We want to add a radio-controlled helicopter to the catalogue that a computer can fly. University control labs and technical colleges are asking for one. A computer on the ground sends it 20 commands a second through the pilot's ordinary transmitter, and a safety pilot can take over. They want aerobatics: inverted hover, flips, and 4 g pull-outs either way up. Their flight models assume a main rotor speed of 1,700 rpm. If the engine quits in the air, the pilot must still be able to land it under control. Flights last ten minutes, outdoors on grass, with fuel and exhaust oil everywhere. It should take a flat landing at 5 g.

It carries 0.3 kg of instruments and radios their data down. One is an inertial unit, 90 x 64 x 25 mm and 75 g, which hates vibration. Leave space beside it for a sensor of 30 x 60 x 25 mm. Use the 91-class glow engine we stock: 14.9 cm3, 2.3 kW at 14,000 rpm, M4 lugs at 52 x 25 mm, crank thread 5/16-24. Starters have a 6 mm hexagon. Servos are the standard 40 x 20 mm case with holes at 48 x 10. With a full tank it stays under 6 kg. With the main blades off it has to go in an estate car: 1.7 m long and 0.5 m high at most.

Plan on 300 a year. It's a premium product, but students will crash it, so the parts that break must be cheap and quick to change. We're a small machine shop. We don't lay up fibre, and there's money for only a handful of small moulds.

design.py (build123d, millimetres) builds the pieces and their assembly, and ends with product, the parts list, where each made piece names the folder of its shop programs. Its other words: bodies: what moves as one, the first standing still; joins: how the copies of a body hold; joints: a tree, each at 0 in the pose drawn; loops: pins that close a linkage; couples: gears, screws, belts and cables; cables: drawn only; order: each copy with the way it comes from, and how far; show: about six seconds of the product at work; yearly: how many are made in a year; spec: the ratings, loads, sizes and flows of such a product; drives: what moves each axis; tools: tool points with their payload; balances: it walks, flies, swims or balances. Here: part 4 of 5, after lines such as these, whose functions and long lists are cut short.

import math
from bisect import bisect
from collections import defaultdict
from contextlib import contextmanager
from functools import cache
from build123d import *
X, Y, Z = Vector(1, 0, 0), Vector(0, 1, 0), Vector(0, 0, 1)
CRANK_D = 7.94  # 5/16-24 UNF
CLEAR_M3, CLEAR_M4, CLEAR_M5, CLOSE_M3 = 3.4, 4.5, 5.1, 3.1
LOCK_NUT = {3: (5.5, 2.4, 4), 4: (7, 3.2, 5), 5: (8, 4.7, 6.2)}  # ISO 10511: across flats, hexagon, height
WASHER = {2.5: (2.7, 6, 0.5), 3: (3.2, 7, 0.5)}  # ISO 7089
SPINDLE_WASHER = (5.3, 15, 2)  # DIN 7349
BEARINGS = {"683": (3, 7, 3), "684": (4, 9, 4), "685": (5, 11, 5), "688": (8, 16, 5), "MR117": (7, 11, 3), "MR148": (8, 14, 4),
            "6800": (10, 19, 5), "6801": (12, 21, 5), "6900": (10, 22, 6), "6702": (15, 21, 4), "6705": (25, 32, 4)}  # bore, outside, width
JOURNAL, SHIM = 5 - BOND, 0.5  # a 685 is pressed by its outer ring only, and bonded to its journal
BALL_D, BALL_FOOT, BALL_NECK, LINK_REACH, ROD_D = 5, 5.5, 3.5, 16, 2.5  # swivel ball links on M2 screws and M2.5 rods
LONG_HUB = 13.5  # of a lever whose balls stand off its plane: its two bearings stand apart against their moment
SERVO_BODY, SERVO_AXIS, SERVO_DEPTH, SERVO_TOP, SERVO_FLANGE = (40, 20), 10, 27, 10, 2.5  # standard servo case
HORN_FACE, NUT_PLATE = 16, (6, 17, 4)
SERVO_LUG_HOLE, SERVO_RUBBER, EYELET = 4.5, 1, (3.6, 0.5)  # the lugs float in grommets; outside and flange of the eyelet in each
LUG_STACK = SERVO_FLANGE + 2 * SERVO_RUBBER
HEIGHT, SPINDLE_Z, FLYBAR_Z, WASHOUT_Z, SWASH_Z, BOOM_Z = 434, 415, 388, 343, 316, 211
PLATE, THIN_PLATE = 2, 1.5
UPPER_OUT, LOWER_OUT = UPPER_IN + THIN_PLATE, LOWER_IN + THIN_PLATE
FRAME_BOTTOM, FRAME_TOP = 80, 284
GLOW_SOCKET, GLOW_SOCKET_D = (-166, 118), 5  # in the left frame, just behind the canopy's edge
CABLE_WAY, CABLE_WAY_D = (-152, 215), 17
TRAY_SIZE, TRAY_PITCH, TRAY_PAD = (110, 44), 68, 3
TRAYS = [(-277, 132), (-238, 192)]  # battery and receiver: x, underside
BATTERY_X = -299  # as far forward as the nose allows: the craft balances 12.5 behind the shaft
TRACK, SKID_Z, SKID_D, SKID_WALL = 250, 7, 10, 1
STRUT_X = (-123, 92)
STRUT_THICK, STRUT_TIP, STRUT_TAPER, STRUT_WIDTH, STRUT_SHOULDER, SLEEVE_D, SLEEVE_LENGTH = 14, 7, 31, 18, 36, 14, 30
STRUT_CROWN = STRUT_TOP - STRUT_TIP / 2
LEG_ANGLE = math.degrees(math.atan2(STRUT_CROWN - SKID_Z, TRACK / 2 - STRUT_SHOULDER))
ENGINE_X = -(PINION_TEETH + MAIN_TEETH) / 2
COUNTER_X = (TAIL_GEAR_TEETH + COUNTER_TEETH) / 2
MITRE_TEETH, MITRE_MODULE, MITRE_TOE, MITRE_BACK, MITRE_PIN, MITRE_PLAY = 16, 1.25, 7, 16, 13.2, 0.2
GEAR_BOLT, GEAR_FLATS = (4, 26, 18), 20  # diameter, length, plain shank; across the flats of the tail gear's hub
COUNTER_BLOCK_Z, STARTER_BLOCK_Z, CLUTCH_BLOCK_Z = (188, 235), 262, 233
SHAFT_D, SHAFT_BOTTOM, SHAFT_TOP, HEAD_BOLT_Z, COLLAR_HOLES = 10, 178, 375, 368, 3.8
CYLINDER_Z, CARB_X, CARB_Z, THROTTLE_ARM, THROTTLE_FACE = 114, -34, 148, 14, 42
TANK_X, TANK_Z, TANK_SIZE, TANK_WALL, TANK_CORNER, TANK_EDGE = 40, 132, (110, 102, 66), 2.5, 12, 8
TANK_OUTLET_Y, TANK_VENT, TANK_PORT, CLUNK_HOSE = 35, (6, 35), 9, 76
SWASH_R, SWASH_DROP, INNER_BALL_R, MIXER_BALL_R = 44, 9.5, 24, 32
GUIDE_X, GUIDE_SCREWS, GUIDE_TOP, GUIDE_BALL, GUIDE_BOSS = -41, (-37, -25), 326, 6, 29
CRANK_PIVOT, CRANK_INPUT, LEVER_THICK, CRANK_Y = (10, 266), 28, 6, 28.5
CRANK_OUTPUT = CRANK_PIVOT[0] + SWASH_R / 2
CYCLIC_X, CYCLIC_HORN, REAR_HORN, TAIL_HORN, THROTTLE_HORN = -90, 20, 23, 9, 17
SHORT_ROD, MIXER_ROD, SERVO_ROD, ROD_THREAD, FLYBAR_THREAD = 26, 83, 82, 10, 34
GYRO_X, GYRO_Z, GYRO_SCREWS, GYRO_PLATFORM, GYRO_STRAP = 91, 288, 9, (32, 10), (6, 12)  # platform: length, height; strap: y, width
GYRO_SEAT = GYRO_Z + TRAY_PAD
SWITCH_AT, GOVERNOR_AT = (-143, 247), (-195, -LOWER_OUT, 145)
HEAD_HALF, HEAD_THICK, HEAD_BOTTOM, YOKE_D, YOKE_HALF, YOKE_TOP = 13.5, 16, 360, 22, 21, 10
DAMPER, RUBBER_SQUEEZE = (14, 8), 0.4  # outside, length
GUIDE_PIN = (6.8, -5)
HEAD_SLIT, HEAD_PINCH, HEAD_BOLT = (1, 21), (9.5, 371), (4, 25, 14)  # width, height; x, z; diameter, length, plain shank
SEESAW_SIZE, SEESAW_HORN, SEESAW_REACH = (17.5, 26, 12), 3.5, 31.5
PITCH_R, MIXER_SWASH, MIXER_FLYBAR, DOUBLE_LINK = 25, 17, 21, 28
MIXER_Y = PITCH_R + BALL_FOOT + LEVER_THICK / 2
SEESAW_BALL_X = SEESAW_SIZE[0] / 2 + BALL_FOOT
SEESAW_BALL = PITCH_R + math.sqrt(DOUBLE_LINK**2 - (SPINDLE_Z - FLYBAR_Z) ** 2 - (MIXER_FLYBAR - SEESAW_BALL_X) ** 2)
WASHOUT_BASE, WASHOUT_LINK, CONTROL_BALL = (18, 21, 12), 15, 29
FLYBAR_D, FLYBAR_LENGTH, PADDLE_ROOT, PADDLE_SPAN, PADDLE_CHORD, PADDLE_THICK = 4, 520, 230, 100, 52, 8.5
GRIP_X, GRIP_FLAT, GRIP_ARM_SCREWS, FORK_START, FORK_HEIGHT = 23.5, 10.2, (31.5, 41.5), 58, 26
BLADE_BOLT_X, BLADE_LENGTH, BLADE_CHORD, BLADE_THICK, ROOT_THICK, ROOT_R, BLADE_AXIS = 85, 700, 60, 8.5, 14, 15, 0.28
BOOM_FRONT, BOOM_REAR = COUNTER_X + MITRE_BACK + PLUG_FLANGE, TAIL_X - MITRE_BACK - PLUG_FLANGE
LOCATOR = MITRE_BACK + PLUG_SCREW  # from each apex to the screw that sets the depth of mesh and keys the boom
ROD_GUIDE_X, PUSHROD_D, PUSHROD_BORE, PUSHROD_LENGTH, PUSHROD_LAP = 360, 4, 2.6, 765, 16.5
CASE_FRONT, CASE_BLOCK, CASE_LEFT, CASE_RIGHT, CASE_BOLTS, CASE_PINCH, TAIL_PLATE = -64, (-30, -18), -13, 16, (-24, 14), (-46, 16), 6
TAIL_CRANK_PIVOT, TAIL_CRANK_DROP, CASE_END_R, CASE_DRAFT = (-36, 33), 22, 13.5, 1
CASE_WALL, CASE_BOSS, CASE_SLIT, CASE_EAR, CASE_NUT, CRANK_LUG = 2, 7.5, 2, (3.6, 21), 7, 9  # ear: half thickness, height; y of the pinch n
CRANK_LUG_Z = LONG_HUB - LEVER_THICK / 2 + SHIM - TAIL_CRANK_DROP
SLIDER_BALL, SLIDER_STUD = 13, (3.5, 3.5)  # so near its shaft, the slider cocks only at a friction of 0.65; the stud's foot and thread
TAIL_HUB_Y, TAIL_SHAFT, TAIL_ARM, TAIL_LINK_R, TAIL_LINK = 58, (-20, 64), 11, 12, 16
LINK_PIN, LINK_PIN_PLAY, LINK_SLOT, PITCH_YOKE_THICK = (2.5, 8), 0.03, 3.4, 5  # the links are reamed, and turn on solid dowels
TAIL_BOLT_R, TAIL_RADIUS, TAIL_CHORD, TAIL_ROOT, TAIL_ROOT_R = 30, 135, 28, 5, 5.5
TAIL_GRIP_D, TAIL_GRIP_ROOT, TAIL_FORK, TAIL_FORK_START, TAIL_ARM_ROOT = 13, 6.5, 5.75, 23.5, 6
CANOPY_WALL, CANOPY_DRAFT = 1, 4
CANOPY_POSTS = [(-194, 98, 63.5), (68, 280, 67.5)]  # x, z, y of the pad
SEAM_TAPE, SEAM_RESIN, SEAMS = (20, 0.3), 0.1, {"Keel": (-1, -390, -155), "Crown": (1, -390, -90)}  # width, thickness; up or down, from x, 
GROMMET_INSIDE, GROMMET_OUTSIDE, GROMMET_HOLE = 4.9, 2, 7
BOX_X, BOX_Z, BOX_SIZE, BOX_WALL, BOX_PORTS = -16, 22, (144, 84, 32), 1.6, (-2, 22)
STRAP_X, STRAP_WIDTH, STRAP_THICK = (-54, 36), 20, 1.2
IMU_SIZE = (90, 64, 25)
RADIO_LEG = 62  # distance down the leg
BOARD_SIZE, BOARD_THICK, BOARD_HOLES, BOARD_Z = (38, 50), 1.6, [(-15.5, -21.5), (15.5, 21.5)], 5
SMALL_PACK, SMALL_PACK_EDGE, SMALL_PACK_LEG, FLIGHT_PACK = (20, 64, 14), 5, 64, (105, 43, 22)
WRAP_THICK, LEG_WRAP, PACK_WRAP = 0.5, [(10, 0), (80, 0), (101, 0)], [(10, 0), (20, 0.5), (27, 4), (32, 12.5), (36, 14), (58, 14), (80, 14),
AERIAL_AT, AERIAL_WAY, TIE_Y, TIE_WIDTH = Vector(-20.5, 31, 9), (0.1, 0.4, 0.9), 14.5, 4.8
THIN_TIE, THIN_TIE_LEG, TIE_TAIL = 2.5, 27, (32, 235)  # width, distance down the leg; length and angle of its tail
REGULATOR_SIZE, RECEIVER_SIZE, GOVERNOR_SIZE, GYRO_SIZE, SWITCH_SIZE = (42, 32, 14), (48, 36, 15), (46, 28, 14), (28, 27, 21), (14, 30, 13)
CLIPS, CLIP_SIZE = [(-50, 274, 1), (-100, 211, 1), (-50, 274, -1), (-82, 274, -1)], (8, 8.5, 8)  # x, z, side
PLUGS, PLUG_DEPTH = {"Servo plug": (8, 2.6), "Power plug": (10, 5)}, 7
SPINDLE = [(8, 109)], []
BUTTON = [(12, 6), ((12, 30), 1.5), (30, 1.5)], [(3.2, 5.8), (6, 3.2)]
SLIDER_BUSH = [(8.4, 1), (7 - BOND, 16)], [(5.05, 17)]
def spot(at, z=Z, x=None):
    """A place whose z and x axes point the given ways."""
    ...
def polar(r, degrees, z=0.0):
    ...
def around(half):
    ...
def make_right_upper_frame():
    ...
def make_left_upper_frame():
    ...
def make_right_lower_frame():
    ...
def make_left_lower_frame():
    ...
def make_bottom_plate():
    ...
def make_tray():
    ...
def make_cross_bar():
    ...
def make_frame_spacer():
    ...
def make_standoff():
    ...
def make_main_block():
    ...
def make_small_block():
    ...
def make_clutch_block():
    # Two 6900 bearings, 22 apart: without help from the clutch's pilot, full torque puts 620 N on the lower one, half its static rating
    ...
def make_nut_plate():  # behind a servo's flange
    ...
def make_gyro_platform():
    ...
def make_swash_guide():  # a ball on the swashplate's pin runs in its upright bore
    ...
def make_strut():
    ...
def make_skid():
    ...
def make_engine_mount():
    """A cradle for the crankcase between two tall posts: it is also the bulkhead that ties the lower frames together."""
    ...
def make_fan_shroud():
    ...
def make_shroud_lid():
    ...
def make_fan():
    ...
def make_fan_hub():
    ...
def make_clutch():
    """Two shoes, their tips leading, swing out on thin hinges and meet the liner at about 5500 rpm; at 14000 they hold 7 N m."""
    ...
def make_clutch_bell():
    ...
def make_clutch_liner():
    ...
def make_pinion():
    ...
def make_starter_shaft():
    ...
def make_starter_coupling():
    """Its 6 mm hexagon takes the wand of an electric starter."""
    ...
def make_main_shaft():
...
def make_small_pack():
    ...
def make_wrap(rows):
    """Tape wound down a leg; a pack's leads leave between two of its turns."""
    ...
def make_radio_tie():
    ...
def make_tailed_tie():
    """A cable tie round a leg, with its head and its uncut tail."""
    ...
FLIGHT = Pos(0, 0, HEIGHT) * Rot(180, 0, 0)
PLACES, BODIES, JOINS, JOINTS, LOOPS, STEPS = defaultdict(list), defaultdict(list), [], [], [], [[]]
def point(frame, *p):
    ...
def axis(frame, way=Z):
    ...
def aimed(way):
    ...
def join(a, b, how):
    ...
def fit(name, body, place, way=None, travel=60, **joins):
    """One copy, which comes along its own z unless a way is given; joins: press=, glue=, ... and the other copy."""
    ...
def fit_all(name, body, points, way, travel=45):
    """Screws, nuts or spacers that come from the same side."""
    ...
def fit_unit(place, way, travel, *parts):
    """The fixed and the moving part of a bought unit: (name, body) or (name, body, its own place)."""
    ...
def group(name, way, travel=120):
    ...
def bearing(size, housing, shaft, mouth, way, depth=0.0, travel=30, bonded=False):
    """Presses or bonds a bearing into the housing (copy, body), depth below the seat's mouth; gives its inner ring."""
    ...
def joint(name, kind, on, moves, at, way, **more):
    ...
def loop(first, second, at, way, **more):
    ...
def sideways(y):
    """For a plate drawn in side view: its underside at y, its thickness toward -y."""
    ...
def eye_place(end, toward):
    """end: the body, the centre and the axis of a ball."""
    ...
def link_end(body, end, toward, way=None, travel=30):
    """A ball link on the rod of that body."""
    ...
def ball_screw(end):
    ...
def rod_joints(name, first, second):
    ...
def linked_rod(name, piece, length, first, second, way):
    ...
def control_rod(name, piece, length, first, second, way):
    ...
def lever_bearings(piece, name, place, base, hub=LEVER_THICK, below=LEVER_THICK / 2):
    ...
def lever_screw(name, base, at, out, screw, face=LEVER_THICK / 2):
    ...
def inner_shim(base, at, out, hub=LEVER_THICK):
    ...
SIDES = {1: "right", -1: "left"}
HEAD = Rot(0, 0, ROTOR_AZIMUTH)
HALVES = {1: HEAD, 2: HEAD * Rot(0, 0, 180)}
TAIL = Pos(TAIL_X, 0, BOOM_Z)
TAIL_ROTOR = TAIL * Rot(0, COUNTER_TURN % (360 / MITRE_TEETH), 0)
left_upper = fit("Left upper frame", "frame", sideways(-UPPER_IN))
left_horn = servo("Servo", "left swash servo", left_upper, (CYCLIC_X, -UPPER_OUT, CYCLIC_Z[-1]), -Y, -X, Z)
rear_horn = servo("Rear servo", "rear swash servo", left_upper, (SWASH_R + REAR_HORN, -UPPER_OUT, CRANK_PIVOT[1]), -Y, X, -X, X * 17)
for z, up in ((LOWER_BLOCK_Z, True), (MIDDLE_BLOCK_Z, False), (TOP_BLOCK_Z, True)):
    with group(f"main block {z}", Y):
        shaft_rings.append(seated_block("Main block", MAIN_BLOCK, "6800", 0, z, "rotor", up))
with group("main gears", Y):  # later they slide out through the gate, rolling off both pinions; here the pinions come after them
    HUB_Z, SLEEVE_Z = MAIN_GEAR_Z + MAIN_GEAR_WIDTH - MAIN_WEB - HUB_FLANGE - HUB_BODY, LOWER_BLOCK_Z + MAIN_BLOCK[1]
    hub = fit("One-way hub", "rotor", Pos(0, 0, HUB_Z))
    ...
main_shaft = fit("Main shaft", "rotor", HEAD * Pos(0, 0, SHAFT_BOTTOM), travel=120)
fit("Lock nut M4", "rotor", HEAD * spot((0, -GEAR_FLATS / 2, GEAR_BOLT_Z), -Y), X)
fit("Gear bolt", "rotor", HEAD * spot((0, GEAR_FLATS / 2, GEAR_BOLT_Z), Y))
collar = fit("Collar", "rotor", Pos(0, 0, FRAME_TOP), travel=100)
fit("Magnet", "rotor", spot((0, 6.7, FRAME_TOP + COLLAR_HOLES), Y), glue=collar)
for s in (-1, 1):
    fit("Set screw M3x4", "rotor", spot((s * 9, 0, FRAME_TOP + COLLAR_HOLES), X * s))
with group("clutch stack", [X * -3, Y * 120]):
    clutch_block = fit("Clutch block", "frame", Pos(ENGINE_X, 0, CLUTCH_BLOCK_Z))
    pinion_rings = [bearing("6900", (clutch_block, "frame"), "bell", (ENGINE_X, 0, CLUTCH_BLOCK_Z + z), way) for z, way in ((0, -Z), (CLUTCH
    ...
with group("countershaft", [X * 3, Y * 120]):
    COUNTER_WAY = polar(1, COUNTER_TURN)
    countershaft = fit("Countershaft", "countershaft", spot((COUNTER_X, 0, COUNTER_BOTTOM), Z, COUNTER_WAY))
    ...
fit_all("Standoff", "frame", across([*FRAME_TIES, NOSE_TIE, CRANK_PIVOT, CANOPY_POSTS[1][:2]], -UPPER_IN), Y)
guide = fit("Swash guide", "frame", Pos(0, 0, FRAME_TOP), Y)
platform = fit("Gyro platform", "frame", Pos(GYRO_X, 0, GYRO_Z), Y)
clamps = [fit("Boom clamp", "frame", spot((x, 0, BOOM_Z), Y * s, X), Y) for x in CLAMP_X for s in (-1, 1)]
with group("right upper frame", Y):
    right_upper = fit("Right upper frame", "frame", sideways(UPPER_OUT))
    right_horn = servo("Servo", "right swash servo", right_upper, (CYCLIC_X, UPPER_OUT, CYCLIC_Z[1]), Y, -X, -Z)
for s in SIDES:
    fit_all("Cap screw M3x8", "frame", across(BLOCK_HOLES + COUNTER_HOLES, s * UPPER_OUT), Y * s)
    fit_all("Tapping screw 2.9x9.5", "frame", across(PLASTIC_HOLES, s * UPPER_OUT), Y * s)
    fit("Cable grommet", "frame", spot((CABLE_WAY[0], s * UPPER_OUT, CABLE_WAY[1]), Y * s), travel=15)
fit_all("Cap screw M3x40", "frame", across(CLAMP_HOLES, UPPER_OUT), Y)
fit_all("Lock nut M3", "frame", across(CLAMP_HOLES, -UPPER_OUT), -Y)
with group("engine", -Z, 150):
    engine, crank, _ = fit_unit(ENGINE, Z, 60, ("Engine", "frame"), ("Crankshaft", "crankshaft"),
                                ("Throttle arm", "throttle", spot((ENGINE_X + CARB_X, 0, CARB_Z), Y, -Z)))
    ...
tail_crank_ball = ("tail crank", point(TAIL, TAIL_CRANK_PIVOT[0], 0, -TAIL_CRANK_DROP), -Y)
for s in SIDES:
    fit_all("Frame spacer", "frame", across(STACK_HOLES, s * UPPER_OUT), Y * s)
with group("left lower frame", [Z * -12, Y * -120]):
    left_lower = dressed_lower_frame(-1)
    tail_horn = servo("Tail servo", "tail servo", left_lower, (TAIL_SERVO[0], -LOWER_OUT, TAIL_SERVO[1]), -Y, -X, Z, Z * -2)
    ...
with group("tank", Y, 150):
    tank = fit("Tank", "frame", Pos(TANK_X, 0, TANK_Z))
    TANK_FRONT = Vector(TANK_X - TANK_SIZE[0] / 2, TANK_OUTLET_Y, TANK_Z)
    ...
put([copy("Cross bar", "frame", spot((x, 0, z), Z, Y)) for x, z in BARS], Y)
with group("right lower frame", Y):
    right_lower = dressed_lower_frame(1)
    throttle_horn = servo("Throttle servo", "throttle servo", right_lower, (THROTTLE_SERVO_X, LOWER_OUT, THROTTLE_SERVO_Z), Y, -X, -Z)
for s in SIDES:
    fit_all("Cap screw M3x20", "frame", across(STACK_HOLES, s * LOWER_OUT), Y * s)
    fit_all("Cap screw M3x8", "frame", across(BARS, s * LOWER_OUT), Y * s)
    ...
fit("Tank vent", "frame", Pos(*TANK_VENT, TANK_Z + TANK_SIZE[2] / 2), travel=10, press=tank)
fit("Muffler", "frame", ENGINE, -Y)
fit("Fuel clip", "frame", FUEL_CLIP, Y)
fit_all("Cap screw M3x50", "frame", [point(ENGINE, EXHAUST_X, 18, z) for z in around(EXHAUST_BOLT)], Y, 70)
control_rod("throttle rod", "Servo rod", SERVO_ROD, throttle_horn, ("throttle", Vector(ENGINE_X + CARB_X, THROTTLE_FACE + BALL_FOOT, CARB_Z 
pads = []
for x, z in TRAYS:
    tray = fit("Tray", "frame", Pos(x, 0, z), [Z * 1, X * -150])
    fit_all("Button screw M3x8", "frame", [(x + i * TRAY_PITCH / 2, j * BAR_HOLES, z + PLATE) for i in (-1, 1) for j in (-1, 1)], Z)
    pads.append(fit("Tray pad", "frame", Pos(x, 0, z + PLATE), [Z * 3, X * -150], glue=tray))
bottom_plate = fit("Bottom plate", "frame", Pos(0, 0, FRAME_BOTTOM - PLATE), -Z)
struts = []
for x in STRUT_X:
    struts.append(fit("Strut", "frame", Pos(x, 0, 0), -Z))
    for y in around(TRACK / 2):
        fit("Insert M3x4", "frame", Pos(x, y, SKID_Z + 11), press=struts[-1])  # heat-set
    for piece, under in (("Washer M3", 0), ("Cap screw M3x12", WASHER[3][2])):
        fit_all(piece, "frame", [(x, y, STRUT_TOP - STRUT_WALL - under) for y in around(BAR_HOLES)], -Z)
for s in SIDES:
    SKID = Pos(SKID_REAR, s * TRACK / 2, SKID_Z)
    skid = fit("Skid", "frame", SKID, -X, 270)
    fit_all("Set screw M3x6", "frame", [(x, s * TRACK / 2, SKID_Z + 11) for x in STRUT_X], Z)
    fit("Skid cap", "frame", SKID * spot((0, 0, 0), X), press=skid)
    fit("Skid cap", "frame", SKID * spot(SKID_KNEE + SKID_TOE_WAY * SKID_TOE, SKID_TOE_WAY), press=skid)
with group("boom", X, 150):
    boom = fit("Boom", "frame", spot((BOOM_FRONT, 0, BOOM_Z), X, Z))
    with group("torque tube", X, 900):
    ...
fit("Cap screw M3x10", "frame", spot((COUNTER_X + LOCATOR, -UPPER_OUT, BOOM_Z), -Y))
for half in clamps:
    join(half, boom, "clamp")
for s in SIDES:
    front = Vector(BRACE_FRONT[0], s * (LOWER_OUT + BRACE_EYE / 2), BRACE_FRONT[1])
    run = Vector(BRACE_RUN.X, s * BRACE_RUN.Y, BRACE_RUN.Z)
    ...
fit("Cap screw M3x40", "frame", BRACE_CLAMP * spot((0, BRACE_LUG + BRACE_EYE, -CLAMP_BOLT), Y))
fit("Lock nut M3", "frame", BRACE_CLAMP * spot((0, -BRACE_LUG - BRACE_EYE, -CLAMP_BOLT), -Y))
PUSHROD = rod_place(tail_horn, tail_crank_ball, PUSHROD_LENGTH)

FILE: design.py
with group("tail pushrod", axis(PUSHROD), 850):
    pushrod = fit("Tail pushrod", "tail pushrod", PUSHROD)
    for z, way in ((PUSHROD_LAP, -Z), (PUSHROD_LENGTH - PUSHROD_LAP, Z)):
        fit("Short rod", "tail pushrod", PUSHROD * spot(Z * z, way), glue=pushrod)
link_end("tail pushrod", tail_crank_ball, tail_horn[1])
rod_joints("tail pushrod", tail_horn, tail_crank_ball)

# ---------------------------------------------------------------- tail gearbox and tail rotor
tail_case = fit("Tail case", "frame", TAIL, X, 80, clamp=boom)
fit("Insert M3x6", "frame", TAIL * spot((*TAIL_CRANK_PIVOT, CRANK_LUG_Z), -Z), press=tail_case)  # heat-set
with group("tail shaft", Y):
    tail_shaft = fit("Tail shaft", "tail rotor", TAIL_ROTOR * spot((0, TAIL_SHAFT[0], 0), Y, X))
    tail_mitre = fit("Mitre gear", "tail rotor", TAIL_ROTOR * spot((0, 0, 0), Y, X), -Y)
    fit("Spring pin 2x12", "tail rotor", TAIL_ROTOR * spot((-6, MITRE_PIN, 0), X), press=tail_shaft)
with group("right tail plate", Y):
    plate = fit("Right tail plate", "frame", TAIL * sideways(CASE_RIGHT + TAIL_PLATE))
    tail_rings = [bearing("685", (plate, "frame"), "tail rotor", point(TAIL, 0, CASE_RIGHT, 0), -Y)]
fit("Cap screw M3x18", "frame", TAIL * spot((-LOCATOR, CASE_RIGHT + TAIL_PLATE, 0), Y))
SLIDER, SLIDER_HALF = TAIL * Pos(0, TAIL_CRANK_PIVOT[1], 0), BEARINGS["MR117"][2]
with group("tail slider", Y):
    ring = fit("Slider ring", "slider ring", SLIDER * sideways(0))
    slider_rings = [bearing("MR117", (ring, "slider ring"), "tail slider", point(SLIDER, 0, s * SLIDER_HALF, 0), Y * s) for s in (-1, 1)]
    bush = fit("Slider bush", "tail slider", SLIDER * spot(Y * (-SLIDER_HALF - SLIDER_BUSH[0][0][1]), Y), -Y)
    for ring in slider_rings:
        join(ring, bush, "glue")
    fit("Pitch yoke", "tail slider", TAIL_ROTOR * Pos(0, YOKE_Y, 0), Y, glue=bush)
    fit("Ball stud", "slider ring", SLIDER * Pos(0, 0, -SLIDER_BALL), -Z)
TAIL_CRANK = TAIL * Pos(*TAIL_CRANK_PIVOT, -TAIL_CRANK_DROP)
inner_shim("frame", TAIL_CRANK.position, -Z, LONG_HUB)
with group("tail crank", -Z):
    lever_bearings("Tail crank", "tail crank", TAIL_CRANK, "frame", LONG_HUB)
lever_screw("tail crank", "frame", TAIL_CRANK.position, -Z, "Cap screw M3x20")
ball_screw(tail_crank_ball)
fit("Tail spacer", "tail rotor", TAIL * spot((0, CASE_LEFT - THIN_PLATE, 0), Y), -Y)
fit("Fin", "frame", TAIL * sideways(CASE_LEFT))
with group("left tail plate", -Y):
    plate = fit("Left tail plate", "frame", TAIL * spot((0, CASE_LEFT - THIN_PLATE - TAIL_PLATE, 0), Y, X))
    tail_rings.append(bearing("685", (plate, "frame"), "tail rotor", point(TAIL, 0, CASE_LEFT - THIN_PLATE, 0), Y))
fit_all("Cap screw M3x45", "frame", [point(TAIL, x, CASE_LEFT - THIN_PLATE - TAIL_PLATE, z) for x, z in CASE_HOLES], -Y, 60)
fit("Cap screw M3x30", "frame", TAIL * spot((CASE_PINCH[0], CASE_LEFT - THIN_PLATE, CASE_PINCH[1]), -Y))
fit("Lock nut M3", "frame", TAIL * spot((CASE_PINCH[0], CASE_NUT, CASE_PINCH[1]), Y))
for ring in tail_rings:  # push fits, here and on the hub's stubs
    join(ring, tail_shaft, "press")
TAIL_HALVES = {k: TAIL_ROTOR * Pos(0, TAIL_HUB_Y, 0) * Rot(0, 180 * (k - 1), 0) for k in (1, 2)}
with group("tail rotor", Y):
    tail_hub = fit("Tail hub", "tail rotor", TAIL_HALVES[1])
    for k, half in TAIL_HALVES.items():
        body, out = f"tail grip {k}", axis(half)
        with group(body, out):
            grip = fit("Tail grip", body, half)
            for z, way in ((TAIL_GRIP_ROOT, -out), (TAIL_GRIP_ROOT + 10, out)):
                join(bearing("684", (grip, body), "tail rotor", point(half, 0, 0, z), way, bonded=True), tail_hub, "press")
        fit("Tail thrust spacer", body, half * Pos(0, 0, TAIL_GRIP_ROOT + 10))
        fit_unit(half * Pos(0, 0, TAIL_GRIP_ROOT + 10 + SHIM), out, 40, ("Tail thrust cage", body), ("Tail thrust race", "tail rotor", half * Pos(0, 0, TAIL_HUB_HALF - 1.4)))
        fit("Washer M2.5", "tail rotor", half * Pos(0, 0, TAIL_HUB_HALF))
        fit("Cap screw M2.5x6", "tail rotor", half * Pos(0, 0, TAIL_HUB_HALF + WASHER[2.5][2]))
        fit("Tail blade", body, half * spot((0, 0, TAIL_BOLT_R), -Y, Z), out, clamp=grip)
        fit("Cap screw M3x18", body, half * spot((0, -TAIL_FORK, TAIL_BOLT_R), -Y))
        fit("Lock nut M3", body, half * spot((0, TAIL_FORK, TAIL_BOLT_R), Y))
fit("Set screw M3x4", "tail rotor", TAIL_HALVES[1] * spot((6, 0, 0), X))
for k, half in TAIL_HALVES.items():
    body, pins = f"tail link {k}", [point(half, TAIL_ARM, y, TAIL_LINK_R) for y in (-TAIL_LINK, 0)]
    fit("Tail link", body, spot(pins[0], axis(half), Y), axis(half, X))
    for at, carrier, fork in zip(pins, ("tail slider", f"tail grip {k}"), ("Pitch yoke-1", f"Tail grip-{k}")):
        fit("Pin 2.5x8", carrier, spot(at - axis(half) * LINK_PIN[1] / 2, axis(half)), press=fork)

# ---------------------------------------------------------------- swashplate and bell cranks
SWASH = Pos(0, 0, SWASH_Z)
with group("swashplate", Z):
    outer = fit("Swash outer", "swash outer", Pos(0, 0, SWASH_Z - SWASH_DROP))
    swash_ring = bearing("6705", (outer, "swash outer"), "swash inner", Z * (SWASH_Z - SWASH_DROP + 3.5), Z, 1.5)
    inner = fit("Swash inner", "swash inner", HEAD * SWASH, glue=swash_ring)
    join(fit_unit(SWASH, Z, 30, ("Swash race", "swash inner"), ("Swash ball", "swash ball"))[0], inner, "press")
    fit("Pin 3x24", "swash outer", spot((8 - GUIDE_BOSS, 0, SWASH_Z - SWASH_DROP), -X), press=outer)
    GUIDE_AT = Vector(GUIDE_X, 0, SWASH_Z - SWASH_DROP)
    fit("Guide ball", "guide ball", spot(GUIDE_AT, -X))
swash_ball = lambda angle: ("swash outer", polar(SWASH_R, angle, SWASH_Z - SWASH_DROP), polar(1, angle))
control_rod("rear swash rod", "Short rod", SHORT_ROD, rear_horn, swash_ball(0), Z)
for s, horn in ((1, right_horn), (-1, left_horn)):
    body, at = f"{SIDES[s]} crank", Vector(CRANK_PIVOT[0], s * CRANK_Y, CRANK_PIVOT[1])
    fit("Crank post", "frame", spot((at.X, s * UPPER_OUT, at.Z), Y * s))
    with group(body, Y * s):
        lever_bearings("Bell crank", body, spot(at, -Y, X), "frame", LONG_HUB, LONG_HUB / 2)
    lever_screw(body, "frame", at, Y * s, "Cap screw M3x30", LONG_HUB / 2)
    ball = at + Y * s * (LEVER_THICK / 2 + BALL_FOOT)
    control_rod(f"{SIDES[s]} servo rod", "Servo rod", SERVO_ROD, horn, (body, ball - Z * CRANK_INPUT, Y * s), Y * s)
    control_rod(f"{SIDES[s]} swash rod", "Short rod", SHORT_ROD, (body, ball - X * CRANK_OUTPUT, Y * s), swash_ball(120 * s), Y * s)

# ---------------------------------------------------------------- washout
WASHOUT_Y = WASHOUT_BASE[1] / 2 + SHIM + LEVER_THICK / 2
inner_ball = lambda half, way, r=INNER_BALL_R: ("swash inner", point(half, way * r + Z * SWASH_Z), axis(half, way))
with group("washout", Z):
    fit("Washout base", "washout base", HEAD * Pos(0, 0, WASHOUT_Z))
    for k, half in HALVES.items():
        arm, link, out, at = f"washout arm {k}", f"radius arm {k}", axis(half, Y), point(half, 0, WASHOUT_Y, WASHOUT_Z)
        PIN = half * Pos(WASHOUT_LINK, 0, WASHOUT_Z)
        inner_shim("washout base", at, out)
        with group(arm, out):
            lever_bearings("Washout arm", arm, spot(at, out, axis(half, X)), "washout base")
            fit("Radius bush", arm, PIN * spot(Y * (WASHOUT_Y - LEVER_THICK / 2), -Y))
            with group(link, -out):
                fit("Radius arm", link, PIN * sideways(0))
                fit("Stud M2.5x12", link, PIN * spot((RADIUS_END[0], 0, RADIUS_END[1] - 6), -Z))
                link_end(link, inner_ball(half, X), inner_ball(half, X)[1] + Z)
            fit("Washer M3", arm, PIN * spot(Y * -3.1, -Y))
            fit("Button screw M3x20", arm, PIN * spot(Y * -3.6, -Y))
        lever_screw(arm, "washout base", at, out, "Cap screw M3x12")
        joint(link, "hinge", arm, link, PIN.position, out)
        loop(link, *inner_ball(half, X), type="ball")
for half in HALVES.values():
    ball_screw(inner_ball(half, X))

# ---------------------------------------------------------------- rotor head
FLYBAR, SPINDLE_AT = Pos(0, 0, FLYBAR_Z), Pos(0, 0, SPINDLE_Z)
SPINDLE_HALF = SPINDLE[0][0][1] / 2
grips = {}
with group("head", Z):
    head = fit("Head block", "rotor", HEAD * SPINDLE_AT)
    with group("seesaw", axis(HEAD, Y), 300):
        seesaw = fit("Seesaw", "seesaw", HEAD * FLYBAR)
        # Each bearing is pressed by a sleeve that bears on both its rings, while the seesaw lies free on the bench.
        NEAR, FAR = (half * FLYBAR * spot(Y * (SEESAW_SIZE[1] / 2 - BEARINGS["684"][2]), Y) for half in HALVES.values())
        RINGS = ("Bearing 684 outer", "seesaw"), ("Bearing 684 inner", "flybar")
        with group("flybar", axis(NEAR), 300):
            flybar = fit("Flybar", "flybar", HEAD * FLYBAR * spot(Y * -FLYBAR_LENGTH / 2, Y))
            near_rings = fit_unit(NEAR, axis(NEAR), 260, *RINGS)
        for outer_ring, inner_ring in (near_rings, fit_unit(FAR, axis(FAR), 260, *RINGS)):
            join(outer_ring, seesaw, "press")
            join(inner_ring, flybar, "press")  # a push fit, between the two arms
    for half in HALVES.values():
        out, wall = axis(half, X), SEESAW_SIZE[0] / 2
        fit("Pin 2x30", "rotor", half * spot((*GUIDE_PIN, HEAD_BOTTOM + 6), -Z), glue=head)
        fit("Shim 3x4.5", "seesaw", half * FLYBAR * spot(X * wall, X))
        bearing("683", (head, "rotor"), "seesaw", point(half, wall + SHIM + 3, 0, FLYBAR_Z), out)
        fit("Shim 3x4.5", "seesaw", half * FLYBAR * spot(X * (wall + SHIM + 3), X))
        fit("Cap screw M3x8", "seesaw", half * FLYBAR * spot(X * (wall + 2 * SHIM + 3), X))
    for k, half in HALVES.items():
        fit("Shim 4x5.8", "flybar", half * FLYBAR * spot(Y * SEESAW_SIZE[1] / 2, Y), travel=250)
        fit("Flybar arm", "flybar", half * FLYBAR, axis(half, Y), 280)
        fit("Set screw M3x4", "flybar", half * FLYBAR * spot((-FLYBAR_D / 2 - 4, FLYBAR_ARM_Y + FLYBAR_SET, 0), -X))
        PADDLE = half * FLYBAR * spot(Y * PADDLE_ROOT, Z, Y)
        with group(f"paddle {k}", axis(half, Y)):
            paddle = fit("Paddle", "flybar", PADDLE)
            fit("Paddle film", "flybar", PADDLE, "wound", glue=paddle)
        join(paddle, flybar, "glue")  # epoxy in the thread keeps its pitch
    dampers = [fit("Damper", "rotor", half * SPINDLE_AT * spot(X * (YOKE_HALF - DAMPER[1]), X), press=head) for half in HALVES.values()]
    spindle = fit("Spindle", "rotor", HEAD * SPINDLE_AT * spot(X * -SPINDLE_HALF, X), travel=120)
    for (k, half), damper in zip(HALVES.items(), dampers):
        body, out, ALONG = f"grip {k}", axis(half, X), half * SPINDLE_AT * spot((0, 0, 0), X, Z)
        join(spindle, damper, "press")
        fit("Spindle spacer", "rotor", ALONG * Pos(0, 0, YOKE_HALF))
        with group(body, out):
            grips[k] = fit("Grip", body, ALONG * Pos(0, 0, GRIP_X))
            for x, way in ((GRIP_X, -out), (SPINDLE_HALF - 5.5, out)):  # push fits on the spindle
                join(bearing("688", (grips[k], body), "rotor", point(ALONG, 0, 0, x), way, travel=60), spindle, "press")
            fit("Pitch arm", body, half * SPINDLE_AT, axis(half, Y))
            fit_all("Cap screw M3x8", body, [point(half, x, GRIP_FLAT + 3.8, SPINDLE_Z) for x in GRIP_ARM_SCREWS], axis(half, Y))
        fit("Thrust spacer", body, ALONG * Pos(0, 0, SPINDLE_HALF - 5.5))
        fit_unit(ALONG * Pos(0, 0, SPINDLE_HALF - 5), out, 60, ("Thrust cage", body), ("Thrust race", "rotor", ALONG * Pos(0, 0, SPINDLE_HALF - 1.5)))
        fit("Spindle washer", "rotor", ALONG * Pos(0, 0, SPINDLE_HALF))
        fit("Cap screw M5x12", "rotor", ALONG * Pos(0, 0, SPINDLE_HALF + SPINDLE_WASHER[2]))
    fit("Head button", "rotor", SPINDLE_AT * Pos(0, 0, YOKE_TOP))
    fit("Cap screw M3x10", "rotor", SPINDLE_AT * Pos(0, 0, YOKE_TOP + BUTTON[1][0][1]))
fit("Head bolt", "rotor", HEAD * spot((0, HEAD_THICK / 2, HEAD_BOLT_Z), Y))
fit("Lock nut M4", "rotor", HEAD * spot((0, -HEAD_THICK / 2, HEAD_BOLT_Z), -Y))
join(head, main_shaft, "clamp")
for k, half in HALVES.items():
    out, side, at = axis(half, X), axis(half, Y), point(half, 0, MIXER_Y, SPINDLE_Z)
    mixer, link, long_rod = f"mixer {k}", f"pitch link {k}", f"mixer rod {k}"
    link_top, rod_top = ((mixer, point(half, x, PITCH_R, SPINDLE_Z), -side) for x in (MIXER_FLYBAR, -MIXER_SWASH))
    link_foot, rod_foot = ("seesaw", point(half, SEESAW_BALL_X, SEESAW_BALL, FLYBAR_Z), out), inner_ball(half, Y, MIXER_BALL_R)
    fit("Cap screw M3x16", "rotor", half * spot((HEAD_PINCH[0], HEAD_THICK / 2, HEAD_PINCH[1]), Y))
    inner_shim(f"grip {k}", at, side, LONG_HUB)
    with group(mixer, [side * 40, Z * 15, out * -25, Z * 120]):
        lever_bearings("Mixer", mixer, spot(at, -side, out), f"grip {k}", LONG_HUB)
        fit_unit(eye_place(link_foot, link_top[1]), -side, 40, ("Double link", link), *[("Double link ball", body, spot(centre, stud)) for body, centre, stud in (link_foot, link_top)])
        ball_screw(link_top)
        linked_rod(long_rod, "Mixer rod", MIXER_ROD, rod_foot, rod_top, -side)
        ball_screw(rod_top)
    lever_screw(mixer, f"grip {k}", at, side, "Cap screw M3x25")
    for name, foot, top in ((link, link_foot, link_top), (long_rod, rod_foot, rod_top)):
        ball_screw(foot)
        rod_joints(name, foot, top)
    control_rod(f"flybar rod {k}", "Short rod", SHORT_ROD, (f"washout arm {k}", point(half, -CONTROL_BALL, WASHOUT_Y, WASHOUT_Z), -out),
                ("flybar", point(half, -CONTROL_BALL, 0, FLYBAR_Z), -out), -out)

# ---------------------------------------------------------------- radio gear and instruments
(x, z), (upper_x, upper_z) = TRAYS
battery = fit("Flight battery", "frame", Pos(BATTERY_X, 0, z + PLATE + TRAY_PAD), -X, 150)
BATTERY_BAND = [(s * TRAY_SIZE[1] / 2, h) for s, h in ((-1, 0), (1, 0), (1, PLATE + TRAY_PAD + FLIGHT_PACK[2]), (-1, PLATE + TRAY_PAD + FLIGHT_PACK[2]))]
fit("Battery strap", "frame", spot(((x + BATTERY_X) / 2, 0, z), X, Y), "wound", tie=battery)
RADIO_DECK = upper_z + PLATE + TRAY_PAD
gyro_pad = fit("Gyro pad", "frame", Pos(GYRO_X, 0, GYRO_Z), glue=platform)
PLUG_ENDS = defaultdict(list)
for name, place, base in (("Regulator", Pos(upper_x - 29, 0, RADIO_DECK), pads[1]), ("Receiver", Pos(upper_x + 22, 0, RADIO_DECK), pads[1]),
                          ("Governor", spot(GOVERNOR_AT, -Y, X), left_lower), ("Gyro", Pos(GYRO_X, 0, GYRO_SEAT), gyro_pad),
                          ("Switch", spot((SWITCH_AT[0], UPPER_OUT, SWITCH_AT[1]), Y, X), right_upper)):
    unit = fit(name, "frame", place, glue=base)  # on foam tape
    for kind, mouth in SOCKETS[name]:
        fit(kind, "frame", place * mouth, travel=12, press=unit)  # held by its sprung contacts
        PLUG_ENDS[name].append(place * mouth * Pos(0, 0, PLUG_DEPTH))
GYRO_BAND = [(s * length / 2, z) for s in (1, -1) for length, z in ((GYRO_PLATFORM[0], -GYRO_PLATFORM[1]), (GYRO_PLATFORM[0], 0), (GYRO_SIZE[0], TRAY_PAD + GYRO_SIZE[2]))[::s]]
join(fit("Gyro strap", "frame", Pos(GYRO_X, 0, GYRO_Z) * sideways(GYRO_STRAP[0]), "wound", tie="Gyro-1"), platform, "tie")
TACH_AT, GOVERNOR_SENSOR_AT = Vector(0, 13, FRAME_TOP), Vector(-58, UPPER_OUT, 209)
fit("Hall sensor", "frame", Pos(TACH_AT), Y, 8, glue="Main block-3")
fit("Hall sensor", "frame", spot(GOVERNOR_SENSOR_AT, Y, X), glue=right_upper)
for x, z, s in CLIPS:
    fit("Cable clip", "frame", spot((x, s * UPPER_OUT, z), Y * s, X), travel=12, glue=right_upper if s > 0 else left_upper)

foam = fit("Foam pad", "frame", Pos(BOX_X, 0, BOX_Z + BOX_SIZE[2]), -Z, glue=bottom_plate)
BOX = Pos(BOX_X, 0, BOX_Z)
with group("instrument box", -Z):
    box = fit("Instrument box", "frame", BOX)
    fit("Box grommet", "frame", BOX * spot((BOX_PORTS[0], BOX_SIZE[1] / 2, 16), Y), travel=10)
    fit("Inertial unit", "frame", BOX * Pos(-18, 0, BOX_WALL), glue=box)
    fit("Box lid", "frame", BOX * Pos(0, 0, BOX_SIZE[2] - BOX_WALL))
    fit_all("Tapping screw 2.2x6.5", "frame", [point(BOX, x, y, BOX_SIZE[2]) for x, y in BOX_SCREWS], Z)
BOX_BAND = [(s * BOX_SIZE[1] / 2, h) for s, h in ((-1, BOX_Z), (1, BOX_Z), (1, FRAME_BOTTOM), (-1, FRAME_BOTTOM))]
for x in STRAP_X:
    join(fit("Box strap", "frame", spot((x, 0, 0), X, Y), "wound", tie=box), bottom_plate, "tie")


def on_leg(x, distance):
    """On the outer face of a strut's right leg, with y down the leg."""
    return Pos(x, STRUT_SHOULDER, STRUT_CROWN) * Rot(-LEG_ANGLE, 0, 0) * Pos(0, distance, STRUT_TIP / 2)


RADIO, PACK = on_leg(STRUT_X[0], RADIO_LEG) * Pos(0, 0, WRAP_THICK), on_leg(STRUT_X[1], SMALL_PACK_LEG)
wrap = fit("Leg wrap", "frame", on_leg(STRUT_X[0], 0), "wound", glue=struts[0])  # the ties would creep on oily nylon

with group("data radio", axis(RADIO), 30):
    case = fit("Radio case", "frame", RADIO)
    board = fit("Radio board", "frame", RADIO * Pos(0, 0, BOARD_Z))
    fit_all("Tapping screw 2.2x6.5", "frame", [point(RADIO, x, y, BOARD_Z + BOARD_THICK) for x, y in BOARD_HOLES], axis(RADIO))
    lid = fit("Radio lid", "frame", RADIO)
fit("Aerial", "frame", RADIO * spot(AERIAL_AT, -X, Y), travel=6, glue=lid)
for y in around(TIE_Y):
    join(fit("Radio tie", "frame", RADIO * sideways(y), "wound", tie=case), wrap, "tie")
fit("Strut tie", "frame", on_leg(STRUT_X[0], THIN_TIE_LEG) * sideways(0), "wound", tie=wrap)
pack = fit("Instrument battery", "frame", PACK, travel=30)
join(fit("Battery wrap", "frame", on_leg(STRUT_X[1], 0), "wound", glue=pack), struts[1], "glue")
CONNECTOR = Pos(37, 95, 32)
fit("Battery connector", "frame", CONNECTOR, Y)

# ---------------------------------------------------------------- canopy and blades
with group("canopy", -X, 500):
    # The halves are butted, and bonded with epoxy under a tape along keel and crown.
    canopy = [fit(f"{SIDES[s].title()} canopy half", "frame", spot((0, 0, 0), Y * s, X)) for s in SIDES]
    join(*canopy, "glue")
    for seam, (up, *_) in SEAMS.items():
        join(fit(f"{seam} tape", "frame", sideways(0), [Z * -up * 5, X * 520], glue=canopy[0]), canopy[1], "glue")
    for s in SIDES:
        for x, z, pad in CANOPY_POSTS:
            fit("Grommet", "frame", spot((x, s * pad, z), Y * s))
for s in SIDES:
    fit_all("Washer M3", "frame", [(x, s * (pad + GROMMET_OUTSIDE), z) for x, z, pad in CANOPY_POSTS], Y * s)
    fit_all("Button screw M3x14", "frame", [(x, s * (pad + GROMMET_OUTSIDE + WASHER[3][2]), z) for x, z, pad in CANOPY_POSTS], Y * s)
for k, half in HALVES.items():
    body, BOLT = f"grip {k}", half * Pos(BLADE_BOLT_X, 0, SPINDLE_Z)
    fit("Main blade", body, BOLT, axis(half, X))  # it leads and lags on its bolt against the fork's friction, as do the tail blades
    fit("Cap screw M5x35", body, BOLT * Pos(0, 0, FORK_HEIGHT / 2))
    fit("Lock nut M5", body, BOLT * spot(Z * -FORK_HEIGHT / 2, -Z))

# ================================================================ joints; the main rotor turns clockwise, seen from its own side
joint("main rotor", "hinge", "frame", "rotor", Z * FRAME_TOP, -Z)
joint("clutch bell", "hinge", "frame", "bell", (ENGINE_X, 0, CLUTCH_BLOCK_Z + 8), Z)
joint("crankshaft", "hinge", "frame", "crankshaft", (ENGINE_X, 0, CARB_Z), Z)
joint("starter shaft", "hinge", "frame", "starter", (ENGINE_X, 0, STARTER_BLOCK_Z + 4), Z)
joint("throttle", "hinge", "frame", "throttle", (ENGINE_X + CARB_X, 21, CARB_Z), Y)
joint("countershaft", "hinge", "frame", "countershaft", (COUNTER_X, 0, BOOM_Z), Z)
joint("torque tube", "hinge", "frame", "torque tube", (BOOM_FRONT + 6, 0, BOOM_Z), X)
joint("tail rotor", "hinge", "frame", "tail rotor", TAIL.position, Y)
joint("tail slider", "slide", "tail rotor", "tail slider", SLIDER.position, Y)
joint("slider ring", "hinge", "tail slider", "slider ring", SLIDER.position, Y)
loop("tail crank", "slider ring", point(SLIDER, 0, 0, -SLIDER_BALL), X, type="slot", along=aimed(Z))
joint("collective", "slide", "frame", "swash ball", SWASH.position, Z)
joint("cyclic", "ball", "swash ball", "swash outer", SWASH.position, Z)
joint("swash bearing", "hinge", "swash outer", "swash inner", Z * (SWASH_Z - SWASH_DROP), -Z)
joint("guide ball", "slide", "swash outer", "guide ball", GUIDE_AT, X)
loop("frame", "guide ball", GUIDE_AT, X, type="slot", along=aimed(Z))
joint("washout", "slide", "rotor", "washout base", Z * WASHOUT_Z, Z)
joint("flybar teeter", "hinge", "rotor", "seesaw", FLYBAR.position, axis(HEAD, X), range=[-20, 20], holds_by="load")  # its spin and the air hold it
joint("paddle pitch", "hinge", "seesaw", "flybar", FLYBAR.position, axis(HEAD, Y))
for k in (1, 2):
    half, tail_half = HALVES[k], TAIL_HALVES[k]
    joint(f"blade pitch {k}", "hinge", "rotor", f"grip {k}", point(half, GRIP_X + 11, 0, SPINDLE_Z), -axis(half, X))
    joint(f"tail pitch {k}", "hinge", "tail rotor", f"tail grip {k}", point(tail_half, 0, 0, TAIL_LINK_R), axis(tail_half))
    joint(f"tail link {k}", "hinge", "tail slider", f"tail link {k}", point(tail_half, TAIL_ARM, -TAIL_LINK, TAIL_LINK_R), axis(tail_half))
    loop(f"tail link {k}", f"tail grip {k}", point(tail_half, TAIL_ARM, 0, TAIL_LINK_R), axis(tail_half))


def copies(name, shape):
    return [place * shape for place in PLACES[name]]


if __name__ == "__main__":
    assembly = Compound(children=[
        *copies("Left upper frame", make_left_upper_frame()),  # Left upper frame
        *copies("Servo", make_servo()),  # Servo
        *copies("Servo horn", make_horn(CYCLIC_HORN, SERVO_TOP - 6, HORN_FACE)),  # Servo horn
        *copies("Servo grommet", make_round((6.5, SERVO_RUBBER), (SERVO_LUG_HOLE, SERVO_FLANGE), (6.5, SERVO_RUBBER), bore=EYELET[0])),  # Servo grommet
        *copies("Servo eyelet", make_round((EYELET[0], LUG_STACK), (6, EYELET[1]), bore=CLOSE_M3)),  # Servo eyelet
        *copies("Nut plate", make_nut_plate()),  # Nut plate
        *copies("Cap screw M3x8", make_cap_screw(3, 8)),  # Cap screw M3x8
        *copies("Rear servo", make_servo()),  # Rear servo
        *copies("Rear servo horn", make_horn(REAR_HORN, SERVO_TOP - 6, HORN_FACE)),  # Rear servo horn
        *copies("Main block", make_main_block()),  # Main block
        *copies("Bearing 6800 outer", make_outer_ring("6800")),  # Bearing 6800 outer
        *copies("Bearing 6800 inner", make_inner_ring("6800")),  # Bearing 6800 inner
        *copies("One-way hub", make_one_way_hub()),  # One-way hub
        *copies("One-way bearing", make_ring(14, 20, 16)),  # One-way bearing
        *copies("Sleeve", make_sleeve()),  # Sleeve
        *copies("Bearing 6801 outer", make_outer_ring("6801")),  # Bearing 6801 outer
        *copies("Bearing 6801 inner", make_inner_ring("6801")),  # Bearing 6801 inner
        *copies("Bearing 6702 outer", make_outer_ring("6702")),  # Bearing 6702 outer
        *copies("Bearing 6702 inner", make_inner_ring("6702")),  # Bearing 6702 inner
        *copies("Main gear", make_main_gear()),  # Main gear
        *copies("Hub spacer", make_hub_spacer()),  # Hub spacer
        *copies("Tail gear", make_tail_gear()),  # Tail gear
        *copies("Main shaft", make_main_shaft()),  # Main shaft
        *copies("Lock nut M4", make_nut(4, *LOCK_NUT[4])),  # Lock nut M4
        *copies("Gear bolt", make_cap_screw(*GEAR_BOLT[:2])),  # Gear bolt
        *copies("Collar", make_collar()),  # Collar
        *copies("Magnet", make_pin(4, 2)),  # Magnet
        *copies("Set screw M3x4", make_set_screw(3, 4)),  # Set screw M3x4
        *copies("Clutch block", make_clutch_block()),  # Clutch block
        *copies("Bearing 6900 outer", make_outer_ring("6900")),  # Bearing 6900 outer
        *copies("Bearing 6900 inner", make_inner_ring("6900")),  # Bearing 6900 inner
        *copies("Bearing 688 outer", make_outer_ring("688")),  # Bearing 688 outer
        *copies("Bearing 688 inner", make_inner_ring("688")),  # Bearing 688 inner
        *copies("Clutch bell", make_clutch_bell()),  # Clutch bell
        *copies("Clutch liner", make_clutch_liner()),  # Clutch liner
        *copies("Pinion", make_pinion()),  # Pinion
        *copies("Starter shaft", make_starter_shaft()),  # Starter shaft
        *copies("Small block", make_small_block()),  # Small block
        *copies("Bearing 685 outer", make_outer_ring("685")),  # Bearing 685 outer
        *copies("Bearing 685 inner", make_inner_ring("685")),  # Bearing 685 inner
        *copies("Starter coupling", make_starter_coupling()),  # Starter coupling
        *copies("Set screw M4x4", make_set_screw(4, 4)),  # Set screw M4x4
        *copies("Countershaft", make_countershaft()),  # Countershaft
        *copies("Mitre gear", make_mitre_gear()),  # Mitre gear
        *copies("Gear cover", make_gear_cover()),  # Gear cover
        *copies("Spring pin 2x12", make_pin(2, 12)),  # Spring pin 2x12
        *copies("Standoff", make_standoff()),  # Standoff
        *copies("Swash guide", make_swash_guide()),  # Swash guide
        *copies("Gyro platform", make_gyro_platform()),  # Gyro platform
        *copies("Boom clamp", make_boom_clamp()),  # Boom clamp
        *copies("Right upper frame", make_right_upper_frame()),  # Right upper frame
        *copies("Tapping screw 2.9x9.5", make_tapping_screw(2.9, 9.5)),  # Tapping screw 2.9x9.5
        *copies("Cable grommet", make_round((21, 1.5), (CABLE_WAY_D, THIN_PLATE), (21, 1.5), bore=14, start=-THIN_PLATE - 1.5)),  # Cable grommet
        *copies("Cap screw M3x40", make_cap_screw(3, 40)),  # Cap screw M3x40
        *copies("Lock nut M3", make_nut(3, *LOCK_NUT[3])),  # Lock nut M3
        *copies("Engine", make_engine()),  # Engine
        *copies("Crankshaft", make_crankshaft()),  # Crankshaft
        *copies("Throttle arm", make_horn(THROTTLE_ARM, 16, THROTTLE_FACE)),  # Throttle arm
        *copies("Engine mount", make_engine_mount()),  # Engine mount
        *copies("Cap screw M4x18", make_cap_screw(4, 18)),  # Cap screw M4x18
        *copies("Fan shroud", make_fan_shroud()),  # Fan shroud
        *copies("Glow cap", make_glow_cap()),  # Glow cap
        *copies("Glow socket", make_round((GLOW_SOCKET_D, 7), (9, 1), (8, 4), (2, 4), start=-7)),  # Glow socket
        *copies("Glow socket nut", make_nut(GLOW_SOCKET_D, 8, 2.5, 2.5)),  # Glow socket nut
        *copies("Fan hub", make_fan_hub()),  # Fan hub
        *copies("Fan", make_fan()),  # Fan
        *copies("Button screw M3x8", make_button_screw(3, 8)),  # Button screw M3x8
        *copies("Crank nut", make_nut(CRANK_D, 12.7, 6.7, 6.7)),  # Crank nut
        *copies("Shroud lid", make_shroud_lid()),  # Shroud lid
        *copies("Tapping screw 2.2x6.5", make_tapping_screw(2.2, 6.5)),  # Tapping screw 2.2x6.5
        *copies("Clutch", make_clutch()),  # Clutch
        *copies("Starter one-way bearing", make_ring(6.04, 10, 12)),  # Starter one-way bearing
        *copies("Cap screw M3x12", make_cap_screw(3, 12)),  # Cap screw M3x12
        *copies("Frame spacer", make_frame_spacer()),  # Frame spacer
        *copies("Left lower frame", make_left_lower_frame()),  # Left lower frame
        *copies("Tank edging", make_tank_edging()),  # Tank edging
        *copies("Front post", make_front_post()),  # Front post
        *copies("Tail servo", make_servo()),  # Tail servo
        *copies("Tail servo horn", make_horn(TAIL_HORN, SERVO_TOP - 6, HORN_FACE)),  # Tail servo horn
        *copies("Ball link", make_ball_link()),  # Ball link
        *copies("Link ball", make_link_ball()),  # Link ball
        *copies("Cap screw M2x14", make_cap_screw(2, 14)),  # Cap screw M2x14
        *copies("Tank", make_tank()),  # Tank
        *copies("Tank outlet", make_round((4, 6), (11, 1.5), (TANK_PORT + 0.8, TANK_WALL), (14, 3), (4, 7), bore=2.2, start=-10)),  # Tank outlet
        *copies("Clunk hose", make_ring(3.6, 6.2, CLUNK_HOSE)),  # Clunk hose
        *copies("Clunk", make_round((4, 6), (8, 14), bore=2.2, start=-6)),  # Clunk
        *copies("Cross bar", make_cross_bar()),  # Cross bar
        *copies("Right lower frame", make_right_lower_frame()),  # Right lower frame
        *copies("Throttle servo", make_servo()),  # Throttle servo
        *copies("Throttle servo horn", make_horn(THROTTLE_HORN, SERVO_TOP - 6, HORN_FACE)),  # Throttle servo horn
        *copies("Cap screw M3x20", make_cap_screw(3, 20)),  # Cap screw M3x20
        *copies("Cap screw M4x10", make_cap_screw(4, 10)),  # Cap screw M4x10
        *copies("Stud M3x16", make_round((3, 16), start=-16)),  # Stud M3x16
        *copies("Rear post", make_rear_post()),  # Rear post
        *copies("Tank vent", make_round((11, 1.5), (TANK_PORT + 0.8, TANK_WALL), (14, 2), (4, 6), bore=2.2, start=-4)),  # Tank vent
        *copies("Muffler", make_muffler()),  # Muffler
        *copies("Fuel clip", make_fuel_clip()),  # Fuel clip
        *copies("Cap screw M3x50", make_cap_screw(3, 50)),  # Cap screw M3x50
        *copies("Servo rod", make_servo_rod()),  # Servo rod
        *copies("Tray", make_tray()),  # Tray
        *copies("Tray pad", make_tray_pad()),  # Tray pad
        *copies("Bottom plate", make_bottom_plate()),  # Bottom plate
        *copies("Strut", make_strut()),  # Strut
        *copies("Insert M3x4", make_round((4, 4), bore=3, start=-4)),  # Insert M3x4
        *copies("Washer M3", make_ring(*WASHER[3])),  # Washer M3
        *copies("Cap screw M3x16", make_cap_screw(3, 16)),  # Cap screw M3x16
        *copies("Skid", make_skid()),  # Skid
        *copies("Set screw M3x6", make_set_screw(3, 6)),  # Set screw M3x6
        *copies("Skid cap", make_round((SKID_D - 2 * SKID_WALL + 0.04, 7), (SKID_D - 0.6, 2), start=-7)),  # Skid cap
        *copies("Boom", make_boom()),  # Boom
        *copies("Torque tube", make_torque_tube()),  # Torque tube
        *copies("Tube plug", make_tube_plug()),  # Tube plug
        *copies("Bearing carrier", make_bearing_carrier()),  # Bearing carrier
        *copies("O-ring", make_o_ring()),  # O-ring
        *copies("Bearing MR148 outer", make_outer_ring("MR148")),  # Bearing MR148 outer
        *copies("Bearing MR148 inner", make_inner_ring("MR148")),  # Bearing MR148 inner
        *copies("Boom plug", make_boom_plug()),  # Boom plug
        *copies("Drive cup", make_drive_cup()),  # Drive cup
        *copies("Set screw M3x5", make_set_screw(3, 5)),  # Set screw M3x5
        *copies("Rod guide", make_rod_guide()),  # Rod guide
        *copies("Brace clamp", make_brace_clamp()),  # Brace clamp
        *copies("Stabiliser", make_stabiliser()),  # Stabiliser
        *copies("Brace", make_brace()),  # Brace
        *copies("Brace end", make_brace_end()),  # Brace end
        *copies("Tail pushrod", make_tail_pushrod()),  # Tail pushrod
        *copies("Short rod", make_short_rod()),  # Short rod
        *copies("Tail case", make_tail_case()),  # Tail case
        *copies("Insert M3x6", make_round((4, 6), bore=3, start=-6)),  # Insert M3x6
        *copies("Right tail plate", make_right_tail_plate()),  # Right tail plate
        *copies("Tail shaft", make_tail_shaft()),  # Tail shaft
        *copies("Slider ring", make_slider_ring()),  # Slider ring
        *copies("Bearing MR117 outer", make_outer_ring("MR117")),  # Bearing MR117 outer
        *copies("Bearing MR117 inner", make_inner_ring("MR117")),  # Bearing MR117 inner
        *copies("Slider bush", make_slider_bush()),  # Slider bush
        *copies("Pitch yoke", make_pitch_yoke()),  # Pitch yoke
        *copies("Ball stud", make_ball_stud()),  # Ball stud
        *copies("Shim 3x4.5", make_ring(3.05, 4.5, SHIM)),  # Shim 3x4.5
        *copies("Tail crank", make_tail_crank()),  # Tail crank
        *copies("Bearing 683 outer", make_outer_ring("683")),  # Bearing 683 outer
        *copies("Bearing 683 inner", make_inner_ring("683")),  # Bearing 683 inner
        *copies("Cap screw M3x18", make_cap_screw(3, 18)),  # Cap screw M3x18
        *copies("Tail spacer", make_tail_spacer()),  # Tail spacer
        *copies("Fin", make_fin()),  # Fin
        *copies("Left tail plate", make_left_tail_plate()),  # Left tail plate
        *copies("Cap screw M3x45", make_cap_screw(3, 45)),  # Cap screw M3x45
        *copies("Cap screw M3x30", make_cap_screw(3, 30)),  # Cap screw M3x30
        *copies("Tail hub", make_tail_hub()),  # Tail hub
        *copies("Tail grip", make_tail_grip()),  # Tail grip
        *copies("Bearing 684 outer", make_outer_ring("684")),  # Bearing 684 outer
        *copies("Bearing 684 inner", make_inner_ring("684")),  # Bearing 684 inner
        *copies("Tail thrust spacer", make_ring(6.6, 8.9, SHIM)),  # Tail thrust spacer
        *copies("Tail thrust cage", make_ring(4.2, 8.96, 2.58)),  # Tail thrust cage
        *copies("Tail thrust race", make_ring(4.02, 8.7, 1.4)),  # Tail thrust race
        *copies("Washer M2.5", make_ring(*WASHER[2.5])),  # Washer M2.5
        *copies("Cap screw M2.5x6", make_cap_screw(2.5, 6)),  # Cap screw M2.5x6
        *copies("Tail blade", make_tail_blade()),  # Tail blade
        *copies("Tail link", make_tail_link()),  # Tail link
        *copies("Pin 2.5x8", make_pin(*LINK_PIN)),  # Pin 2.5x8
        *copies("Swash outer", make_swash_outer()),  # Swash outer
        *copies("Bearing 6705 outer", make_outer_ring("6705")),  # Bearing 6705 outer
        *copies("Bearing 6705 inner", make_inner_ring("6705")),  # Bearing 6705 inner
        *copies("Swash inner", make_swash_inner()),  # Swash inner
        *copies("Swash race", make_swash_race()),  # Swash race
        *copies("Swash ball", make_ball(16, 9, SHAFT_D)),  # Swash ball
        *copies("Pin 3x24", make_pin(3, 24)),  # Pin 3x24
        *copies("Guide ball", make_ball(GUIDE_BALL, 4.8, 3)),  # Guide ball
        *copies("Crank post", make_crank_post()),  # Crank post
        *copies("Bell crank", make_bell_crank()),  # Bell crank
        *copies("Cap screw M3x25", make_cap_screw(3, 25)),  # Cap screw M3x25
        *copies("Washout base", make_washout_base()),  # Washout base
        *copies("Washout arm", make_washout_arm()),  # Washout arm
        *copies("Radius bush", make_radius_bush()),  # Radius bush
        *copies("Radius arm", make_radius_arm()),  # Radius arm
        *copies("Stud M2.5x12", make_round((ROD_D, 12), start=-12)),  # Stud M2.5x12
        *copies("Button screw M3x20", make_button_screw(3, 20)),  # Button screw M3x20

        *copies("Head block", make_head_block()),  # Head block
        *copies("Seesaw", make_seesaw()),  # Seesaw
        *copies("Flybar", make_flybar()),  # Flybar
        *copies("Pin 2x30", make_pin(2, 30)),  # Pin 2x30
        *copies("Shim 4x5.8", make_ring(4.05, 5.8, SHIM)),  # Shim 4x5.8
        *copies("Flybar arm", make_flybar_arm()),  # Flybar arm
        *copies("Paddle", make_paddle()),  # Paddle
        *copies("Paddle film", make_paddle_film()),  # Paddle film
        *copies("Mixer", make_mixer()),  # Mixer
        *copies("Lever spacer", make_lever_spacer()),  # Lever spacer
        *copies("Damper", make_damper()),  # Damper
        *copies("Spindle", make_spindle()),  # Spindle
        *copies("Spindle spacer", make_spindle_spacer()),  # Spindle spacer
        *copies("Grip", make_grip()),  # Grip
        *copies("Pitch arm", make_pitch_arm()),  # Pitch arm
        *copies("Thrust spacer", make_ring(12, 15.9, SHIM)),  # Thrust spacer
        *copies("Thrust cage", make_ring(8.2, 15.96, 3.48)),  # Thrust cage
        *copies("Thrust race", make_ring(8.02, 15.7, 1.5)),  # Thrust race
        *copies("Spindle washer", make_ring(*SPINDLE_WASHER)),  # Spindle washer
        *copies("Cap screw M5x12", make_cap_screw(5, 12)),  # Cap screw M5x12
        *copies("Head button", make_head_button()),  # Head button
        *copies("Head bolt", make_cap_screw(*HEAD_BOLT[:2])),  # Head bolt
        *copies("Cap screw M3x10", make_cap_screw(3, 10)),  # Cap screw M3x10
        *copies("Double link", make_double_link()),  # Double link
        *copies("Double link ball", make_link_ball()),  # Double link ball
        *copies("Mixer rod", make_mixer_rod()),  # Mixer rod
        *copies("Flight battery", make_case(FLIGHT_PACK)),  # Flight battery
        *copies("Battery strap", make_strap(BATTERY_BAND, STRAP_WIDTH, STRAP_THICK)),  # Battery strap
        *copies("Regulator", make_case(REGULATOR_SIZE, "Regulator")),  # Regulator
        *copies("Power plug", make_plug("Power plug")),  # Power plug
        *copies("Receiver", make_case(RECEIVER_SIZE, "Receiver")),  # Receiver
        *copies("Servo plug", make_plug("Servo plug")),  # Servo plug
        *copies("Governor", make_case(GOVERNOR_SIZE, "Governor")),  # Governor
        *copies("Gyro", make_case(GYRO_SIZE, "Gyro")),  # Gyro
        *copies("Gyro pad", make_case((*GYRO_SIZE[:2], TRAY_PAD))),  # Gyro pad
        *copies("Gyro strap", make_strap(GYRO_BAND, GYRO_STRAP[1], STRAP_THICK)),  # Gyro strap
        *copies("Switch", make_switch()),  # Switch
        *copies("Hall sensor", make_case((9, 5, 4))),  # Hall sensor
        *copies("Cable clip", make_cable_clip()),  # Cable clip
        *copies("Foam pad", make_foam_pad()),  # Foam pad
        *copies("Instrument box", make_instrument_box()),  # Instrument box
        *copies("Box grommet", make_round((9, 1), (GROMMET_HOLE, BOX_WALL), (9, 1), bore=2.6, start=-BOX_WALL - 1)),  # Box grommet
        *copies("Inertial unit", make_case(IMU_SIZE)),  # Inertial unit
        *copies("Box lid", make_box_lid()),  # Box lid
        *copies("Box strap", make_strap(BOX_BAND, STRAP_WIDTH, STRAP_THICK)),  # Box strap
        *copies("Radio case", make_radio_case()),  # Radio case
        *copies("Radio board", make_radio_board()),  # Radio board
        *copies("Radio lid", make_radio_lid()),  # Radio lid
        *copies("Aerial", make_aerial()),  # Aerial
        *copies("Instrument battery", make_small_pack()),  # Instrument battery
        *copies("Radio tie", make_radio_tie()),  # Radio tie
        *copies("Leg wrap", make_wrap(LEG_WRAP)),  # Leg wrap
        *copies("Battery wrap", make_wrap(PACK_WRAP)),  # Battery wrap
        *copies("Strut tie", make_tailed_tie()),  # Strut tie
        *copies("Battery connector", make_case((22, 6, 4))),  # Battery connector
        *copies("Right canopy half", make_right_canopy_half()),  # Right canopy half
        *copies("Left canopy half", make_left_canopy_half()),  # Left canopy half
        *copies("Keel tape", make_seam_tape(*SEAMS["Keel"])),  # Keel tape
        *copies("Crown tape", make_seam_tape(*SEAMS["Crown"])),  # Crown tape
        *copies("Grommet", make_round((9, GROMMET_INSIDE), (GROMMET_HOLE, CANOPY_WALL), (12, GROMMET_OUTSIDE), bore=3.2, start=-GROMMET_INSIDE - CANOPY_WALL)),  # Grommet
        *copies("Button screw M3x14", make_button_screw(3, 14)),  # Button screw M3x14
        *copies("Main blade", make_main_blade()),  # Main blade
        *copies("Cap screw M5x35", make_cap_screw(5, 35)),  # Cap screw M5x35
        *copies("Lock nut M5", make_nut(5, *LOCK_NUT[5])),  # Lock nut M5
    ])
    assembly.location = FLIGHT


# ================================================================ the product
ALLOY, STRONG_ALLOY, BRASS, STAINLESS = "aluminium 6061-T6", "aluminium 7075-T6", "brass C360", "stainless steel 304"
SPRING_WIRE = "stainless spring steel 301"
CARBON, FILLED_NYLON = "carbon fibre", "PA6-GF30"
SHAFT_STEEL, TOUGH_STEEL, LAMINATE, ACETAL, NYLON = "hardened shaft steel", "alloy steel 42CrMo4", "phenolic laminate", "acetal (POM)", "PA12"
BLACK, BLACK_STEEL = "black anodised", "blackened steel"
GLOW_ENGINE = "single-cylinder two-stroke glow engine, 91 helicopter class, 14.9 cm3, 2.3 kW at 14000 rpm, with carburettor"
SERVO = "digital servo 6 V 1.2 N m, 83 rpm, 120 degrees of travel, 20 mm horn"
